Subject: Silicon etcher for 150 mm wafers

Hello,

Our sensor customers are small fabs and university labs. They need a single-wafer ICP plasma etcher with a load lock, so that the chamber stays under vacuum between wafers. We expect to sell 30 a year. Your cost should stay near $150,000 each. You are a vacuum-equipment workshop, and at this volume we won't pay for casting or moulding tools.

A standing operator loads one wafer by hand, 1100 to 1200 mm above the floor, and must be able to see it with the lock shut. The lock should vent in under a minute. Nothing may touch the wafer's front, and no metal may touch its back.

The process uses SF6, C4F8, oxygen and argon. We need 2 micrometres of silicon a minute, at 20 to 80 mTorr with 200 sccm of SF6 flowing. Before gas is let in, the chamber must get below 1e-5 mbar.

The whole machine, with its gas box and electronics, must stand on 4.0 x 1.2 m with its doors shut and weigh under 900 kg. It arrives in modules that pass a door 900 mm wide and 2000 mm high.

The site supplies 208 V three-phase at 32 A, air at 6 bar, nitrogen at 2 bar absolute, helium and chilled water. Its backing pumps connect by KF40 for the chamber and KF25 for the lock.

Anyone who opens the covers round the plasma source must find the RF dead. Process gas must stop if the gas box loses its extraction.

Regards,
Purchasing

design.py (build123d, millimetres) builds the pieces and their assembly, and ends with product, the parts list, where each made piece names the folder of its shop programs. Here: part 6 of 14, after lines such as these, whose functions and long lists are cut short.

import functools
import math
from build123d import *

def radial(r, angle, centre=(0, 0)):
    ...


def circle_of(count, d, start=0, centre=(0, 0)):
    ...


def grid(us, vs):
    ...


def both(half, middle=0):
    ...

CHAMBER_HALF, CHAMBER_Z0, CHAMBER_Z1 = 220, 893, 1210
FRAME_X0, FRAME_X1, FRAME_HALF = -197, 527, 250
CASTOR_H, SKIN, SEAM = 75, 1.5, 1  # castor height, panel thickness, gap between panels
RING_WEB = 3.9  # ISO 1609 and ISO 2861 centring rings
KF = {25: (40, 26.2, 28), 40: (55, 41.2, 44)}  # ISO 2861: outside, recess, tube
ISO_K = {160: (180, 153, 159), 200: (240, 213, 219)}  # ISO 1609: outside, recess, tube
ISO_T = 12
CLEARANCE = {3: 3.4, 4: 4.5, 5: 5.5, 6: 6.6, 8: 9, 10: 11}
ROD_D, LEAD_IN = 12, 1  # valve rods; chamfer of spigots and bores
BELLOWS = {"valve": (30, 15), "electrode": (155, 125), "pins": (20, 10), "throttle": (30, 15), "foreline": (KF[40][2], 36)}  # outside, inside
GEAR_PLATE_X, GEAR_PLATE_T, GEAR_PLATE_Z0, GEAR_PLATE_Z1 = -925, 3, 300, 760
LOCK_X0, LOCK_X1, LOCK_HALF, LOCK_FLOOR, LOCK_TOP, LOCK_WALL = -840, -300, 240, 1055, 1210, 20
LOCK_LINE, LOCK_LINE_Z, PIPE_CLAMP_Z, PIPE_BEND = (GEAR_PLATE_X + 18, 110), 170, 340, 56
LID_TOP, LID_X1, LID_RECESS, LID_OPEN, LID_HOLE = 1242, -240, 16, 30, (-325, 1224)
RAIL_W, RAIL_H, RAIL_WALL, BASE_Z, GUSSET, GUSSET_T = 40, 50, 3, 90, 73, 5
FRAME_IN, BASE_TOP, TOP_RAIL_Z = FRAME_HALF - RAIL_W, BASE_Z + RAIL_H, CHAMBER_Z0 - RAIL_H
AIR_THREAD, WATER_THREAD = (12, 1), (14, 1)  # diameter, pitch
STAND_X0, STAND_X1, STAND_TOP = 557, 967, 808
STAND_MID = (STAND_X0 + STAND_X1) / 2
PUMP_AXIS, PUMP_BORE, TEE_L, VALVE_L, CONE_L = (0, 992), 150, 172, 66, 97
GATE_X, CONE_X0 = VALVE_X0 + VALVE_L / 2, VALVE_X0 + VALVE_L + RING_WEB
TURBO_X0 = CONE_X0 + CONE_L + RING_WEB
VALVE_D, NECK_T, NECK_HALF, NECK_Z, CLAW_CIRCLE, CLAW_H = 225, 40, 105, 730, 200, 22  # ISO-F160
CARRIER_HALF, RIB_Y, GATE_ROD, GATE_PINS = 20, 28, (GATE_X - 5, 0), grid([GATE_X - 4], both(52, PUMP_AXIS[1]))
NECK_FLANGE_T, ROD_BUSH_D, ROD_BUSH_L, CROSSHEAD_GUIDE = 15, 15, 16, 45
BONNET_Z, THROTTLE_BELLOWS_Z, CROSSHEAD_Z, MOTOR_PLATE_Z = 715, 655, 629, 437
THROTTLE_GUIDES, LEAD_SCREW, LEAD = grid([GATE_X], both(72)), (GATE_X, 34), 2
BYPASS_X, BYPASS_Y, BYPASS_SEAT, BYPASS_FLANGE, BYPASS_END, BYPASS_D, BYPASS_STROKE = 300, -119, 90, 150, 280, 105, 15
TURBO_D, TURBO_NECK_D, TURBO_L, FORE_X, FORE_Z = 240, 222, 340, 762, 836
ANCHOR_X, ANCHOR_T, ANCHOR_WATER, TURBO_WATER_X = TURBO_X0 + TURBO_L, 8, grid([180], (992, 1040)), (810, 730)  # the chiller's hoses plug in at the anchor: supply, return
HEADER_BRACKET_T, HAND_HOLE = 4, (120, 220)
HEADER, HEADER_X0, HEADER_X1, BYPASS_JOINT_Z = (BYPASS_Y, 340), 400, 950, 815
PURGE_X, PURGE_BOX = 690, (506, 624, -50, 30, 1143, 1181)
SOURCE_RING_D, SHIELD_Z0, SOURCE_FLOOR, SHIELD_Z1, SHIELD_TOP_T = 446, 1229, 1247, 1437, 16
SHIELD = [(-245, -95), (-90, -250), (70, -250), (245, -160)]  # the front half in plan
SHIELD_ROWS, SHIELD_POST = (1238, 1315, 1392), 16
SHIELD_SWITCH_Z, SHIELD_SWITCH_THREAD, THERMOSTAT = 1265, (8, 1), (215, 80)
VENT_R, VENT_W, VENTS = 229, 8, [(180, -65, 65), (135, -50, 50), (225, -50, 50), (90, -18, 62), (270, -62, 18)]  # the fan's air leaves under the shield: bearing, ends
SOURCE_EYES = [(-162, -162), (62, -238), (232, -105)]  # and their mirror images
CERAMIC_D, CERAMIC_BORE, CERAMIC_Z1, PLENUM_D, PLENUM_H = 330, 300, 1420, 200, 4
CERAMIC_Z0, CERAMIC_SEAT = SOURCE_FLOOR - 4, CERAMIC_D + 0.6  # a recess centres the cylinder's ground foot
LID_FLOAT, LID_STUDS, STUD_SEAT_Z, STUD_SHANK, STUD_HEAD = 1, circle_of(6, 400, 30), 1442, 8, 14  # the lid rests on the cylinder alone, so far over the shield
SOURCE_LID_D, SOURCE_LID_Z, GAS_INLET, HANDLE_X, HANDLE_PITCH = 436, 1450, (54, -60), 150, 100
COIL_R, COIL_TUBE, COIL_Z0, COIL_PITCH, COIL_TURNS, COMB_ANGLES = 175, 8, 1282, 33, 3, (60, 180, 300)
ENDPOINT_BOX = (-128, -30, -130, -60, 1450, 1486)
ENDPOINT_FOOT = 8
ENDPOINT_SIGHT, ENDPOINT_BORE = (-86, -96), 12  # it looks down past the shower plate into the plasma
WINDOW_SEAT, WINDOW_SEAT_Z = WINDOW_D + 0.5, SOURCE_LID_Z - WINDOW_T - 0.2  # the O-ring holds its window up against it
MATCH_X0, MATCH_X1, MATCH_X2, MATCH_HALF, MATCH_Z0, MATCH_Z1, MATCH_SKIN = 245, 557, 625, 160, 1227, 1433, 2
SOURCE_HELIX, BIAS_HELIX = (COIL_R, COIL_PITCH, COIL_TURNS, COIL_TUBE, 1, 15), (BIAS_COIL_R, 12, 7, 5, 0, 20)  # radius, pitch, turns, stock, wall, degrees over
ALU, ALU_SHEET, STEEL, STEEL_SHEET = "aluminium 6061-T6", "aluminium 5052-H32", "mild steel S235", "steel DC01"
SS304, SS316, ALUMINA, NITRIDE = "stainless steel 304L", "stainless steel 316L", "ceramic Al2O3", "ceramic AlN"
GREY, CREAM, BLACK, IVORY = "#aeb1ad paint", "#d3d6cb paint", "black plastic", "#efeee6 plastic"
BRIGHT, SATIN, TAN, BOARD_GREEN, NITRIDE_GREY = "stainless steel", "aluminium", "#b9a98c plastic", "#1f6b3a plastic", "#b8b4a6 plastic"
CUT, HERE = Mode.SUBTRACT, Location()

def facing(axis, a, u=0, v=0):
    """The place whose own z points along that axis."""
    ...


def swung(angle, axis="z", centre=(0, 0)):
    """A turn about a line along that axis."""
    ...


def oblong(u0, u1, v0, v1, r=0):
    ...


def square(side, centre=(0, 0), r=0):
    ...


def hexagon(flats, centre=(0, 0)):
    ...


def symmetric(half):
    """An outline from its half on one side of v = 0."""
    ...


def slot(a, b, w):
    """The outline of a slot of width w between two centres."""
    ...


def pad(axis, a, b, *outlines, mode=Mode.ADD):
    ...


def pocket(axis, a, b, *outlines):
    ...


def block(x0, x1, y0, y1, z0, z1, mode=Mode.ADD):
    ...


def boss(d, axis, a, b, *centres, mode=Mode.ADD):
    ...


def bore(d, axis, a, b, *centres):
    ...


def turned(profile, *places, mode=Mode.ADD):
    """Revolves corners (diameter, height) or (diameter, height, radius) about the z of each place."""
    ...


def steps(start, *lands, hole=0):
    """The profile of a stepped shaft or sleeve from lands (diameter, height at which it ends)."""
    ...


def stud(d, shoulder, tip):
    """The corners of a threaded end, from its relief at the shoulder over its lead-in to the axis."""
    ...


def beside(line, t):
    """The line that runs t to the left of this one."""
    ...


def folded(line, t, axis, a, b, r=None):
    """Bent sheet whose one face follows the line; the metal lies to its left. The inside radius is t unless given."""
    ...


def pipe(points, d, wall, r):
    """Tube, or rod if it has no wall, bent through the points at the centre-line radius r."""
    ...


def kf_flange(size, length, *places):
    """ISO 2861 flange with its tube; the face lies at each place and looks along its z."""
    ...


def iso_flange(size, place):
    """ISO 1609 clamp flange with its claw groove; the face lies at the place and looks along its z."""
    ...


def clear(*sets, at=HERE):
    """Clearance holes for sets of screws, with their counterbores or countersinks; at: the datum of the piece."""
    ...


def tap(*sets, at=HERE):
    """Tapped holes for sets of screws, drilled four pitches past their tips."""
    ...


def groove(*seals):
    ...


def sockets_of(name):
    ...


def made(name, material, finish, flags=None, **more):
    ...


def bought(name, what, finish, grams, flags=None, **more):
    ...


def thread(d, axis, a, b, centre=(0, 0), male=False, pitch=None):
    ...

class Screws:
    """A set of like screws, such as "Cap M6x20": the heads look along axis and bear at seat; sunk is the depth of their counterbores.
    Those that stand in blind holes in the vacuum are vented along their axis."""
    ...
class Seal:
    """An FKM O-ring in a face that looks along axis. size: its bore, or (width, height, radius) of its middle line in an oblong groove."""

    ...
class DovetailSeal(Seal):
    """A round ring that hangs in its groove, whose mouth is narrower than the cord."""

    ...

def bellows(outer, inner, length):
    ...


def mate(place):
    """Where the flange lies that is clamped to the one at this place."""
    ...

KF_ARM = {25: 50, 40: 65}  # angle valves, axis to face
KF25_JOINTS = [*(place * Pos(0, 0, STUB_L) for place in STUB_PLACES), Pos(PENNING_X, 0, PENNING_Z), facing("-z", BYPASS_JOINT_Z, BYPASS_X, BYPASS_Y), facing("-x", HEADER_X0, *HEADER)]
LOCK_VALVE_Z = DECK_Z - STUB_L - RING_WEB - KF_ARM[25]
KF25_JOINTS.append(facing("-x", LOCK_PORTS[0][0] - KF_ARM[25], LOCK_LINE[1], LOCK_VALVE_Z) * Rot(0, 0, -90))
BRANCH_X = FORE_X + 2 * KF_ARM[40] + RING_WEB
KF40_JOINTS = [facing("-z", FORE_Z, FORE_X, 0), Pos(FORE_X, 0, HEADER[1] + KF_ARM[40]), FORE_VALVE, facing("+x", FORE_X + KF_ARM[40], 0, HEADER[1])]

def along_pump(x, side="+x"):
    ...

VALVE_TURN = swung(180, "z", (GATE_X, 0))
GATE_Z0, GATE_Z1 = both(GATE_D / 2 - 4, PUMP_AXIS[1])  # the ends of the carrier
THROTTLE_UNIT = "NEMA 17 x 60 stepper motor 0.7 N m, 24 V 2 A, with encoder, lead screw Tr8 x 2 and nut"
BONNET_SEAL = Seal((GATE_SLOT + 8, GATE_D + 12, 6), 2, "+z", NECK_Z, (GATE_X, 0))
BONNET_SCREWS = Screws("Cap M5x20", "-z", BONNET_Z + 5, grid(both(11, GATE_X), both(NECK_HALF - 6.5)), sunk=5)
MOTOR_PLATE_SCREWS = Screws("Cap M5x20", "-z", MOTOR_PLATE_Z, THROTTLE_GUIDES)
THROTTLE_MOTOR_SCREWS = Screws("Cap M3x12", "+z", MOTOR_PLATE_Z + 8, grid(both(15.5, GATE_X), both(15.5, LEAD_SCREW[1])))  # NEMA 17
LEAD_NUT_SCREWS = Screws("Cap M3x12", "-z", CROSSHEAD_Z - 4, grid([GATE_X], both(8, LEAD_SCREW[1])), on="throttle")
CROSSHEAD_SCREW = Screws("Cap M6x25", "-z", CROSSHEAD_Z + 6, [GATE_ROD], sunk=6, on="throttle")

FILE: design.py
@made("Gate rod", SS316, BRIGHT, on="throttle", threads=[thread(8, "z", GATE_Z0, GATE_Z0 + 14, GATE_ROD, male=True)])
def make_gate_rod():
    """Turned from bar"""
    with BuildPart() as p:
        turned([(0, CROSSHEAD_Z + 20), (ROD_D, CROSSHEAD_Z + 20), (ROD_D, GATE_Z0), *stud(8, GATE_Z0, GATE_Z0 + 14)], Pos(*GATE_ROD))
        tap(CROSSHEAD_SCREW)
    return p.part


@made("Throttle bellows", SS316, BRIGHT, places=[Pos(*GATE_ROD, THROTTLE_BELLOWS_Z)])
def make_throttle_bellows():
    """Edge-welded"""
    return bellows(*BELLOWS["throttle"], BONNET_Z - THROTTLE_BELLOWS_Z)


@made("Bonnet", SS304, BRIGHT, threads=[thread(6, "z", BONNET_Z, BONNET_Z + 9.5, c) for c in THROTTLE_GUIDES])
def make_bonnet():
    """Milled and reamed"""
    with BuildPart() as p:
        block(*both(NECK_T / 2, GATE_X), -NECK_HALF, NECK_HALF, BONNET_Z, NECK_Z)
        turned(steps(BONNET_Z, (ROD_D + 1, BONNET_Z + 2), (ROD_BUSH_D, NECK_Z)), Pos(*GATE_ROD), mode=CUT)
        bore(6, "z", BONNET_Z, BONNET_Z + 11, *THROTTLE_GUIDES)
        groove(BONNET_SEAL)
        clear(BONNET_SCREWS)
    return p.part


@made("Rod bush", "PEEK", TAN, places=[Pos(*GATE_ROD, BONNET_Z + 2), *(Pos(*c, MOTOR_PLATE_Z + 8) for c in THROTTLE_GUIDES)])
def make_rod_bush():
    """Turned; pressed into the bonnet, it keeps the gate rod off the steel; two more lie round the guides as end stops"""
    with BuildPart() as p:
        turned(steps(0, (ROD_BUSH_D + 0.06, ROD_BUSH_L), hole=ROD_D + 0.2))
    return p.part


@made("Throttle guide", SS304, BRIGHT, also=[VALVE_TURN], threads=[thread(6, "z", BONNET_Z, BONNET_Z + 7.5, THROTTLE_GUIDES[0], male=True)])
def make_throttle_guide():
    """Turned from bar"""
    with BuildPart() as p:
        turned([(0, MOTOR_PLATE_Z + 8), (ROD_D, MOTOR_PLATE_Z + 8), (ROD_D, BONNET_Z), *stud(6, BONNET_Z, BONNET_Z + 7.5)], Pos(*THROTTLE_GUIDES[0]))
        tap(MOTOR_PLATE_SCREWS)
    return p.part


@made("Crosshead", "bronze CuSn12", "bronze", on="throttle")
def make_crosshead():
    """Milled and reamed; its long bore takes the moment of the screw, and its slot only keeps it from turning"""
    (_, far), (_, near) = THROTTLE_GUIDES
    with BuildPart() as p:
        pad("z", CROSSHEAD_Z, CROSSHEAD_Z + 20, oblong(*both(15, GATE_X), -86, 86, 6))
        pad("z", CROSSHEAD_Z, CROSSHEAD_Z + CROSSHEAD_GUIDE, oblong(*both(15, GATE_X), *both(14, near), 6))
        bore(ROD_D + 0.05, "z", CROSSHEAD_Z, CROSSHEAD_Z + CROSSHEAD_GUIDE, (GATE_X, near))
        pocket("z", CROSSHEAD_Z, CROSSHEAD_Z + 20, slot(*grid([GATE_X], both(1, far)), ROD_D + 0.1))
        bore(10.3, "z", CROSSHEAD_Z, CROSSHEAD_Z + 20, LEAD_SCREW)
        tap(LEAD_NUT_SCREWS)
        clear(CROSSHEAD_SCREW)
    return p.part


@made("Throttle motor plate", ALU, SATIN)
def make_throttle_motor_plate():
    """Milled"""
    with BuildPart() as p:
        pad("z", MOTOR_PLATE_Z, MOTOR_PLATE_Z + 8, oblong(*both(21, GATE_X), -86, 86, 4))
        bore(22.2, "z", MOTOR_PLATE_Z, MOTOR_PLATE_Z + 8, LEAD_SCREW)
        bore(8, "z", MOTOR_PLATE_Z, MOTOR_PLATE_Z + 8, (GATE_X, -LEAD_SCREW[1]))
        clear(MOTOR_PLATE_SCREWS, THROTTLE_MOTOR_SCREWS)
    return p.part


@bought("Throttle motor", THROTTLE_UNIT, BLACK, 540, takes=[THROTTLE_MOTOR_SCREWS])
def make_throttle_motor():
    with BuildPart() as p:
        pad("z", MOTOR_PLATE_Z - 76, MOTOR_PLATE_Z, square(42, LEAD_SCREW, 4))
        turned(steps(-40, (24.1, -12), (8.1, 0)), Pos(*LEAD_SCREW, MOTOR_PLATE_Z), mode=CUT)
        tap(THROTTLE_MOTOR_SCREWS)
        sockets_of("Throttle motor")
    return p.part


@bought("Lead screw", THROTTLE_UNIT, BRIGHT, 160, places=[Pos(*LEAD_SCREW, MOTOR_PLATE_Z)], on="throttle screw")
def make_lead_screw():
    with BuildPart() as p:
        turned(steps(-39.95, (24, -12.05), (8, THROTTLE_BELLOWS_Z + 10 - MOTOR_PLATE_Z)))
    return p.part


@bought("Lead nut", THROTTLE_UNIT, "bronze", 14, places=[Pos(*LEAD_SCREW, CROSSHEAD_Z)], on="throttle")
def make_lead_nut():
    with BuildPart() as p:
        turned(steps(-4, (22, 0), (10.2, 15), hole=8.1))
        clear(LEAD_NUT_SCREWS, at=Pos(*LEAD_SCREW, CROSSHEAD_Z))
    return p.part


# ---- Turbopump and foreline

TURBO_UNIT = "turbomolecular pump 1000 l/s, ISO-K200, magnetic bearings, water-cooled, motor 600 W"
FORE_BELLOWS_Z, FORE_BELLOWS_L = HEADER[1] + KF_ARM[40] + RING_WEB + 20, 60
BYPASS_PATH = [(BYPASS_X, BYPASS_Y, BYPASS_JOINT_Z - RING_WEB - 20), (BYPASS_X, *HEADER), (HEADER_X0 - RING_WEB - 20, *HEADER)]
LOCK_LINE_PATH = [(KF25_JOINTS[5].position.X - RING_WEB - 20, LOCK_LINE[1], LOCK_VALVE_Z), (*LOCK_LINE, LOCK_VALVE_Z), (*LOCK_LINE, LOCK_LINE_Z + 20)]
TURBO_STAGES = range(24, 100, 14)
ANCHOR_SCREWS = Screws("Cap M10x35", "+x", ANCHOR_X + ANCHOR_T, circle_of(4, 160, 45, PUMP_AXIS))
HEADER_SCREWS = Screws("Button M6x12", "+x", STAND_MID + RAIL_H / 2 + HEADER_BRACKET_T, grid([RAIL_W / 2 - FRAME_HALF], both(24, HEADER[1])))


@bought("Turbopump", TURBO_UNIT, BRIGHT, 30000, takes=[ANCHOR_SCREWS], threads=[thread(10, "z", PUMP_AXIS[1] + TURBO_D / 2 + 2, PUMP_AXIS[1] + TURBO_D / 2 - 8, (PURGE_X, 0), pitch=1)])
def make_turbopump():
    inlet, top = along_pump(TURBO_X0), PUMP_AXIS[1] + TURBO_D / 2
    with BuildPart() as p:
        iso_flange(200, along_pump(TURBO_X0, "-x"))
        turned([(0, ISO_T), (TURBO_NECK_D, ISO_T), (TURBO_NECK_D, 101), (TURBO_D, 110), (TURBO_D, 280, 4), (200, 280), (200, TURBO_L, 6), (0, TURBO_L)], inlet)
        kf_flange(40, 50, KF40_JOINTS[0])
        boss(18, "z", top - 10, top + 2, (PURGE_X, 0))
        boss(40, "x", TURBO_X0 + TURBO_L, TURBO_X0 + TURBO_L + 20, PUMP_AXIS)  # socket of the controller's cable
        turned(steps(0, (ISO_K[200][1], 104), (150, 215), (40.2, 300)), inlet, mode=CUT)
        turned(steps(6, (TURBO_NECK_D - 2, 9), hole=110), *(inlet * Pos(0, 0, z) for z in TURBO_STAGES))
        bore(KF[40][2] - 4, "z", FORE_Z + 3, PUMP_AXIS[1], (FORE_X, 0))
        bore(10, "z", top - 10, top + 2, (PURGE_X, 0))
        tap(ANCHOR_SCREWS)
        sockets_of("Turbopump")
    return p.part


@bought("Turbo rotor", TURBO_UNIT, SATIN, 5000, places=[along_pump(TURBO_X0)], on="rotor")
def make_turbo_rotor():
    with BuildPart() as p:
        turned(steps(18, (100, 108), (144, 165), (40, 299.9)))
        for z in TURBO_STAGES:
            pad("z", z, z + 3, *([radial(48, a - 10), radial(104, a - 10), radial(104, a + 10), radial(48, a + 10)] for a in range(z % 30, 360, 30)))
    return p.part


@made("Pump anchor", STEEL, GREY)
def make_pump_anchor():
    """Laser-cut and tapped; welded to the stand's top, it takes the 4 kN m of a rotor crash, 12.5 kN on each screw"""
    x0, x1, top = ANCHOR_X, ANCHOR_X + ANCHOR_T, PUMP_AXIS[1] + 80
    with BuildPart() as p:
        pad("x", x0, x1, [(-150, STAND_TOP), (FRAME_IN - 8, STAND_TOP), (FRAME_IN - 8, top, 20), (-76, top, 20)])
        bore(50, "x", x0, x1, PUMP_AXIS)
        bore(AIR_THREAD[0], "x", x0, x1, *ANCHOR_WATER)
        clear(ANCHOR_SCREWS)
    return p.part


@made("Flange KF25", SS304, BRIGHT, places=[*(mate(place) for place in KF25_JOINTS[3:]), facing("-z", LOCK_LINE_Z, *LOCK_LINE), *KF25_JOINTS[3:5], KF25_JOINTS[2]])
def make_flange_kf25():
    """Turned."""
    with BuildPart() as p:
        kf_flange(25, 20)
    return p.part


@made("Flange KF40", SS304, BRIGHT, places=[mate(KF40_JOINTS[0]), mate(KF40_JOINTS[1]), facing("+x", HEADER_X1, *HEADER)])
def make_flange_kf40():
    """Turned."""
    with BuildPart() as p:
        kf_flange(40, 20)
    return p.part

@made("Bypass pipe", SS304, BRIGHT)
def make_bypass_pipe():
    """Bent tube"""
    with BuildPart() as p:
        pipe(BYPASS_PATH, KF[25][2], 2, PIPE_BEND)
    return p.part


@made("Lock foreline", SS304, BRIGHT)
def make_lock_foreline():
    """Bent tube; the backing pump's hose reaches its flange through the cabinet's open floor"""
    with BuildPart() as p:
        pipe(LOCK_LINE_PATH, KF[25][2], 2, PIPE_BEND)
    return p.part


@bought("Pipe clamp half", "pipe clamp half, 28 mm", "#2f6b3a plastic", 16, {"material": "PP"}, places=[facing(side, *LOCK_LINE, PIPE_CLAMP_Z) for side in ("-x", "+x")])
def make_pipe_clamp_half():
    with BuildPart() as p:
        pad("z", 0.4, LOCK_LINE[0] - GEAR_PLATE_X, oblong(-29.5, 29.5, -15, 15, 4))
        bore(KF[25][2], "y", -15, 15)
        turned(steps(0, (CLEARANCE[6], 4), (11, 18)), Pos(-20, 0), Pos(20, 0), mode=CUT)
    return p.part


@made("Foreline drop", SS304, BRIGHT)
def make_foreline_drop():
    """Sawn tube."""
    with BuildPart() as p:
        turned(steps(FORE_BELLOWS_Z + FORE_BELLOWS_L, (KF[40][2], FORE_Z - RING_WEB - 20), hole=KF[40][2] - 4), Pos(FORE_X, 0))
    return p.part


@made("Foreline bellows", SS316, BRIGHT, places=[Pos(FORE_X, 0, FORE_BELLOWS_Z)])
def make_foreline_bellows():
    """Hydroformed, trimmed at a crest and butt-welded to its tubes"""
    return bellows(*BELLOWS["foreline"], FORE_BELLOWS_L)


@made("Foreline header", SS304, BRIGHT)
def make_foreline_header():
    """Sawn tube, milled for its branch."""
    with BuildPart() as p:
        turned(steps(HEADER_X0 + 44, (KF[40][2], HEADER_X1 - 20), hole=KF[40][2] - 4), facing("+x", 0, *HEADER))
        bore(36, "y", HEADER[0], 0, (BRANCH_X, HEADER[1]))
    return p.part


@made("Header bracket", SS304, BRIGHT)
def make_header_bracket():
    """Laser-cut; welded to the header and screwed to the stand's post, it takes the foreline's weight and the bellows' 130 N"""
    x0, x1 = STAND_MID + RAIL_H / 2, STAND_MID + RAIL_H / 2 + HEADER_BRACKET_T
    with BuildPart() as p:
        pad("x", x0, x1, oblong(6 - FRAME_HALF, HEADER[0], *both(35, HEADER[1]), 4))
        bore(KF[40][2], "x", x0, x1, HEADER)
        clear(HEADER_SCREWS)
    return p.part


@made("Header branch", SS304, BRIGHT, places=[mate(KF40_JOINTS[2])])
def make_header_branch():
    """Turned; KF40."""
    long = -HEADER[0] - KF_ARM[40] - RING_WEB - 10
    with BuildPart() as p:
        kf_flange(40, 16)
        turned([(KF[40][2] - 4, -16), (KF[40][2], -16), (36, -24), (36, -long), (32, -long), (32, -24)])
    return p.part


@made("Header reducer", SS304, BRIGHT, places=[KF25_JOINTS[4]])
def make_header_reducer():
    """Turned"""
    small, big = KF[25][2], KF[40][2]
    with BuildPart() as p:
        turned([(small - 4, -20), (small, -20), (small, -23), (big, -37), (big, -44), (big - 4, -44), (big - 4, -37.5), (small - 4, -23.5)])
    return p.part


PURGE_Z = PUMP_AXIS[1] + TURBO_D / 2 + 2


@bought("Purge valve", "pump purge valve 24 V 2 W, M10 x 1", "#d8502a plastic", 90, places=[Pos(PURGE_X, 0, PURGE_Z)], threads=[thread(10, "z", 0, -8, male=True, pitch=1)])
def make_purge_valve():
    with BuildPart() as p:
        turned(steps(-8, (10, 0), (14, 5)))
        pad("z", 5, 28, oblong(-26, 8, -11, 11, 3))
        bore(6.35, "z", 18, 28)
        sockets_of("Purge valve")
    return p.part


# ---- Source

FACET_ANGLE = math.degrees(math.atan2(SHIELD[3][1] - SHIELD[2][1], SHIELD[3][0] - SHIELD[2][0]))
FACET_L = math.dist(SHIELD[2], SHIELD[3])
SHIELD_INSIDE = [(*c, 3) for c in beside([(SHIELD[0][0], 0), *SHIELD], SKIN)[1:-1]]
SHIELD_PLAN = symmetric([*SHIELD_INSIDE, (MATCH_X0, SKIN / math.cos(math.radians(FACET_ANGLE)) - MATCH_HALF)])


def on_facets(x, y, angle):
    """A place on the shield's front half, looking out along its own -y, and its like behind."""
    return [Pos(x, y) * Rot(0, 0, angle), Pos(x, -y) * Rot(0, 0, 180 - angle)]


POST_FACETS = [*on_facets(SHIELD[0][0], SHIELD[0][1] + 12, 270), *on_facets(SHIELD[1][0] + 12, SHIELD[1][1], 0), *on_facets(*radial(FACET_L - 11, FACET_ANGLE, SHIELD[2]), FACET_ANGLE)]
FOOT_FACETS = [*on_facets(*radial(45, -45, SHIELD[0]), 315), *on_facets(30, SHIELD[1][1], 0), *on_facets(*radial(80, FACET_ANGLE, SHIELD[2]), FACET_ANGLE)]
POST_MIDDLE = (0, SKIN + SHIELD_POST / 2)
VENT_SLOTS = [slot(*(radial(end, bearing + 90, radial(VENT_R, bearing)) for end in ends), VENT_W) for bearing, *ends in VENTS]
SHIELD_SCREWS = Screws("Button M5x10", "-y", 0, grid([0], SHIELD_ROWS), at=POST_FACETS)
SHIELD_FOOT_SCREWS = Screws("Button M5x10", "-y", 0, [(0, SHIELD_ROWS[0])], at=FOOT_FACETS)
SHIELD_TOP_SCREWS = Screws("Button M5x25", "+z", SHIELD_Z1, [POST_MIDDLE], at=POST_FACETS)
SOURCE_BOLTS = Screws("Cap M10x35", "+z", SOURCE_FLOOR - 17, circle_of(4, 404, 22.5), sunk=17)
EYE_SCREWS = Screws("Button M6x12", "+z", SHIELD_Z1, symmetric(SOURCE_EYES))  # they shut the holes for the eye bolts by which source and match are lifted off
SHOWER_SCREWS = Screws("Sunk M4x12", "-z", CERAMIC_Z1 - 4, circle_of(4, 224), vented=True)
COMB_SCREWS = Screws("Cap M4x16", "+z", SOURCE_FLOOR + 8, [(COIL_R + 27, 0)], at=[swung(a) for a in COMB_ANGLES])
INLET_SCREWS = Screws("Cap M5x20", "+z", SOURCE_LID_Z + 12, grid(both(30, GAS_INLET[0]), [GAS_INLET[1]]), sunk=22)
ENDPOINT_SCREWS = Screws("Cap M4x16", "+z", SOURCE_LID_Z + ENDPOINT_FOOT, grid((ENDPOINT_BOX[0] + 15, ENDPOINT_BOX[1] - 15), [ENDPOINT_BOX[3] + 8]))
CERAMIC_SEALS = Seal(310, 5, "+z", CERAMIC_Z0), DovetailSeal(310, 5, "-z", CERAMIC_Z1)
ENDPOINT_SEAL = Seal(44, 3, "+z", WINDOW_SEAT_Z, ENDPOINT_SIGHT)
INLET_SEAL = Seal(11.5, 2, "+z", SOURCE_LID_Z, GAS_INLET)
HANDLE_PLACES = [facing("-x", LOCK_X0, 0, (LOCK_TOP + LID_TOP) / 2) * Rot(0, 0, 90), *(Pos(x, 0, SOURCE_LID_Z) for x in both(HANDLE_X))]
HANDLE_SCREWS = Screws("Cap M5x20", "+z", 9, grid([0], both(HANDLE_PITCH / 2)), sunk=36, on=["lid", "frame", "frame"], at=HANDLE_PLACES)


@made("Source base", ALU, SATIN)
def make_source_base():
    """Milled from plate; the bore is hard anodised."""
    with BuildPart() as p:
        boss(SOURCE_RING_D, "z", CHAMBER_Z1, SHIELD_Z0)
        pad("z", SHIELD_Z0, SOURCE_FLOOR, SHIELD_PLAN)
        turned(steps(CHAMBER_Z1, (CERAMIC_BORE, CERAMIC_Z0), (CERAMIC_SEAT, SOURCE_FLOOR)), mode=CUT)
        pocket("z", SHIELD_Z0, SOURCE_FLOOR, *VENT_SLOTS)
        groove(CERAMIC_SEALS[0])
        clear(SOURCE_BOLTS)
        tap(SHIELD_SCREWS, SHIELD_FOOT_SCREWS, COMB_SCREWS, MATCH_MOUNT_SCREWS)
    return p.part


@made("Source cylinder", ALUMINA, IVORY)
def make_source_cylinder():
    """Pressed isostatically, fired, its ends and foot ground"""
    with BuildPart() as p:
        turned(steps(CERAMIC_Z0, (CERAMIC_D, CERAMIC_Z1), hole=CERAMIC_BORE))
        chamfer(p.edges().filter_by(GeomType.CIRCLE), 1)
    return p.part


def helix_tube(r, pitch, turns, d, wall, over):
    """Whole turns about z from the +x side, and over degrees more at each end."""
    past = pitch * over / 360
    line = Rot(0, 0, -over) * Edge.make_helix(pitch, turns * pitch + 2 * past, r, (0, 0, -past))
    end = Plane(line @ 0, z_dir=line % 0)
    with BuildPart() as p:
        sweep(Face(Wire.make_circle(d / 2, end), [Wire.make_circle(d / 2 - wall, end)] if wall else []), line, is_frenet=True)
    return p.part


@made("Source coil", "copper", "silver", places=[Pos(0, 0, COIL_Z0)])
def make_source_coil():
    """Tube wound on a former, silver plated; 2 l/min of deionised water run through it"""
    return helix_tube(*SOURCE_HELIX)


COIL_OVER, COIL_RISE = SOURCE_HELIX[-1], math.degrees(math.atan(COIL_PITCH / (2 * math.pi * COIL_R)))
COIL_TURN = swung(180, "x", (0, COIL_Z0 + COIL_TURNS * COIL_PITCH / 2))
COIL_END = Rot(0, 0, -COIL_OVER) * Pos(COIL_R, 0, COIL_Z0 - COIL_PITCH * COIL_OVER / 360) * Rot(90 + COIL_RISE, 0, 0)


@bought("Coil elbow", "compression elbow, 8 mm tube to 6 mm hose", "brass", 35, places=[COIL_END, COIL_TURN * COIL_END])
def make_coil_elbow():
    with BuildPart() as p:
        pad("z", -7, 2, [(y, x) for x, y in hexagon(14)])
        boss(12, "z", 2, 18)
        boss(11, "x", 0, 20, (0, 11))
        turned(steps(-7, (COIL_TUBE + 0.1, 0), (5, 13)), mode=CUT)
        turned(steps(0, (4, 10), (6, 20)), facing("+x", 0, 0, 11), mode=CUT)
    return p.part


@made("Coil comb", "PTFE", IVORY, at=swung(COMB_ANGLES[0]), also=[swung(120), swung(240)])
def make_coil_comb():
    """Milled"""
    levels = [COIL_Z0 + COIL_PITCH * (k + 0.5) / 3 for k in range(3 * COIL_TURNS)]
    with BuildPart() as p:
        pad("y", -8, 8, [(COIL_R - 3, SOURCE_FLOOR), (COIL_R + 35, SOURCE_FLOOR), (COIL_R + 35, SOURCE_FLOOR + 8), (COIL_R + 17, SOURCE_FLOOR + 8, 3.5), (COIL_R + 17, levels[-1] + 14), (COIL_R - 3, levels[-1] + 14)])
        pocket("y", -8, 8, *(oblong(COIL_R - 10, COIL_R + COIL_TUBE / 2 + 0.1, *both(COIL_TUBE / 2 + 0.3, z), 3.5) for z in levels))
        bore(CLEARANCE[4], "z", SOURCE_FLOOR, SOURCE_FLOOR + 8, (COIL_R + 27, 0))
    return p.part


@made("Shield post", ALU, SATIN, places=[facet * Pos(*POST_MIDDLE, SOURCE_FLOOR) for facet in POST_FACETS])
def make_shield_post():
    """Sawn bar, tapped"""
    high = SHIELD_Z1 - SHIELD_TOP_T - SOURCE_FLOOR
    with BuildPart() as p:
        pad("z", 0, high, square(SHIELD_POST))
        bore(5, "y", *both(SHIELD_POST / 2), *((0, z - SOURCE_FLOOR) for z in SHIELD_ROWS[1:]))
        bore(5, "z", high - 14, high)
        bore(SHIELD_SWITCH_THREAD[0], "y", *both(SHIELD_POST / 2), (0, SHIELD_SWITCH_Z - SOURCE_FLOOR))
    return p.part


@bought("Shield switch", "interlock switch 24 V 1 A in a barrel M8 x 1 with plunger and lock nut, shut while pressed", BRIGHT, 12,
        places=[POST_FACETS[k] * facing("+y", SKIN, 0, SHIELD_SWITCH_Z) for k in (4, 1, 5)],
        threads=[thread(SHIELD_SWITCH_THREAD[0], "z", 2, SHIELD_POST, male=True, pitch=SHIELD_SWITCH_THREAD[1])])
def make_shield_switch():
    """One for each sheet of the shield, which presses its plunger"""
    with BuildPart() as p:
        turned(steps(0, (4, 2), (SHIELD_SWITCH_THREAD[0], SHIELD_POST + 10)))
        pad("z", SHIELD_POST, SHIELD_POST + 4, hexagon(13))
    return p.part


@bought("Source thermostat", "screw-in thermostat M4, opens at 80 C, 24 V 1 A", BLACK, 8, places=[facing("-z", SHIELD_Z1 - SHIELD_TOP_T, *THERMOSTAT)], threads=[thread(4, "z", 0, -6, male=True)])
def make_source_thermostat():
    with BuildPart() as p:
        turned(steps(-6, (4, 0), (15, 14)))
        pad("z", 0, 4, hexagon(17))
    return p.part


@made("Shield top", ALU, SATIN)
def make_shield_top():
    """Milled from plate."""
    with BuildPart() as p:
        pad("z", SHIELD_Z1 - SHIELD_TOP_T, SHIELD_Z1, SHIELD_PLAN)
        bore(CERAMIC_D + 12, "z", SHIELD_Z1 - SHIELD_TOP_T, SHIELD_Z1)
        clear(SHIELD_TOP_SCREWS)
        bore(4, "z", SHIELD_Z1 - SHIELD_TOP_T, SHIELD_Z1 - 6, THERMOSTAT)
        bore(6, "z", SHIELD_Z1 - SHIELD_TOP_T, SHIELD_Z1, *LID_STUDS)
        tap(MATCH_MOUNT_SCREWS, EYE_SCREWS)
    return p.part


@made("Shield nose", ALU_SHEET, GREY)
def make_shield_nose():
    """Laser-cut and folded."""
    with BuildPart() as p:
        folded(symmetric([radial(SEAM, 135, SHIELD[1]), SHIELD[0]])[::-1], SKIN, "z", SHIELD_Z0, SHIELD_Z1)
        clear(SHIELD_SCREWS, SHIELD_FOOT_SCREWS)
    return p.part


@made("Shield side", ALU_SHEET, GREY)
def make_shield_side():
    """Laser-cut and folded."""
    with BuildPart() as p:
        folded([(SHIELD[1][0] + SEAM, SHIELD[1][1]), SHIELD[2], radial(FACET_L - SEAM, FACET_ANGLE, SHIELD[2])], SKIN, "z", SHIELD_Z0, SHIELD_Z1)
        clear(SHIELD_SCREWS, SHIELD_FOOT_SCREWS)
    return p.part
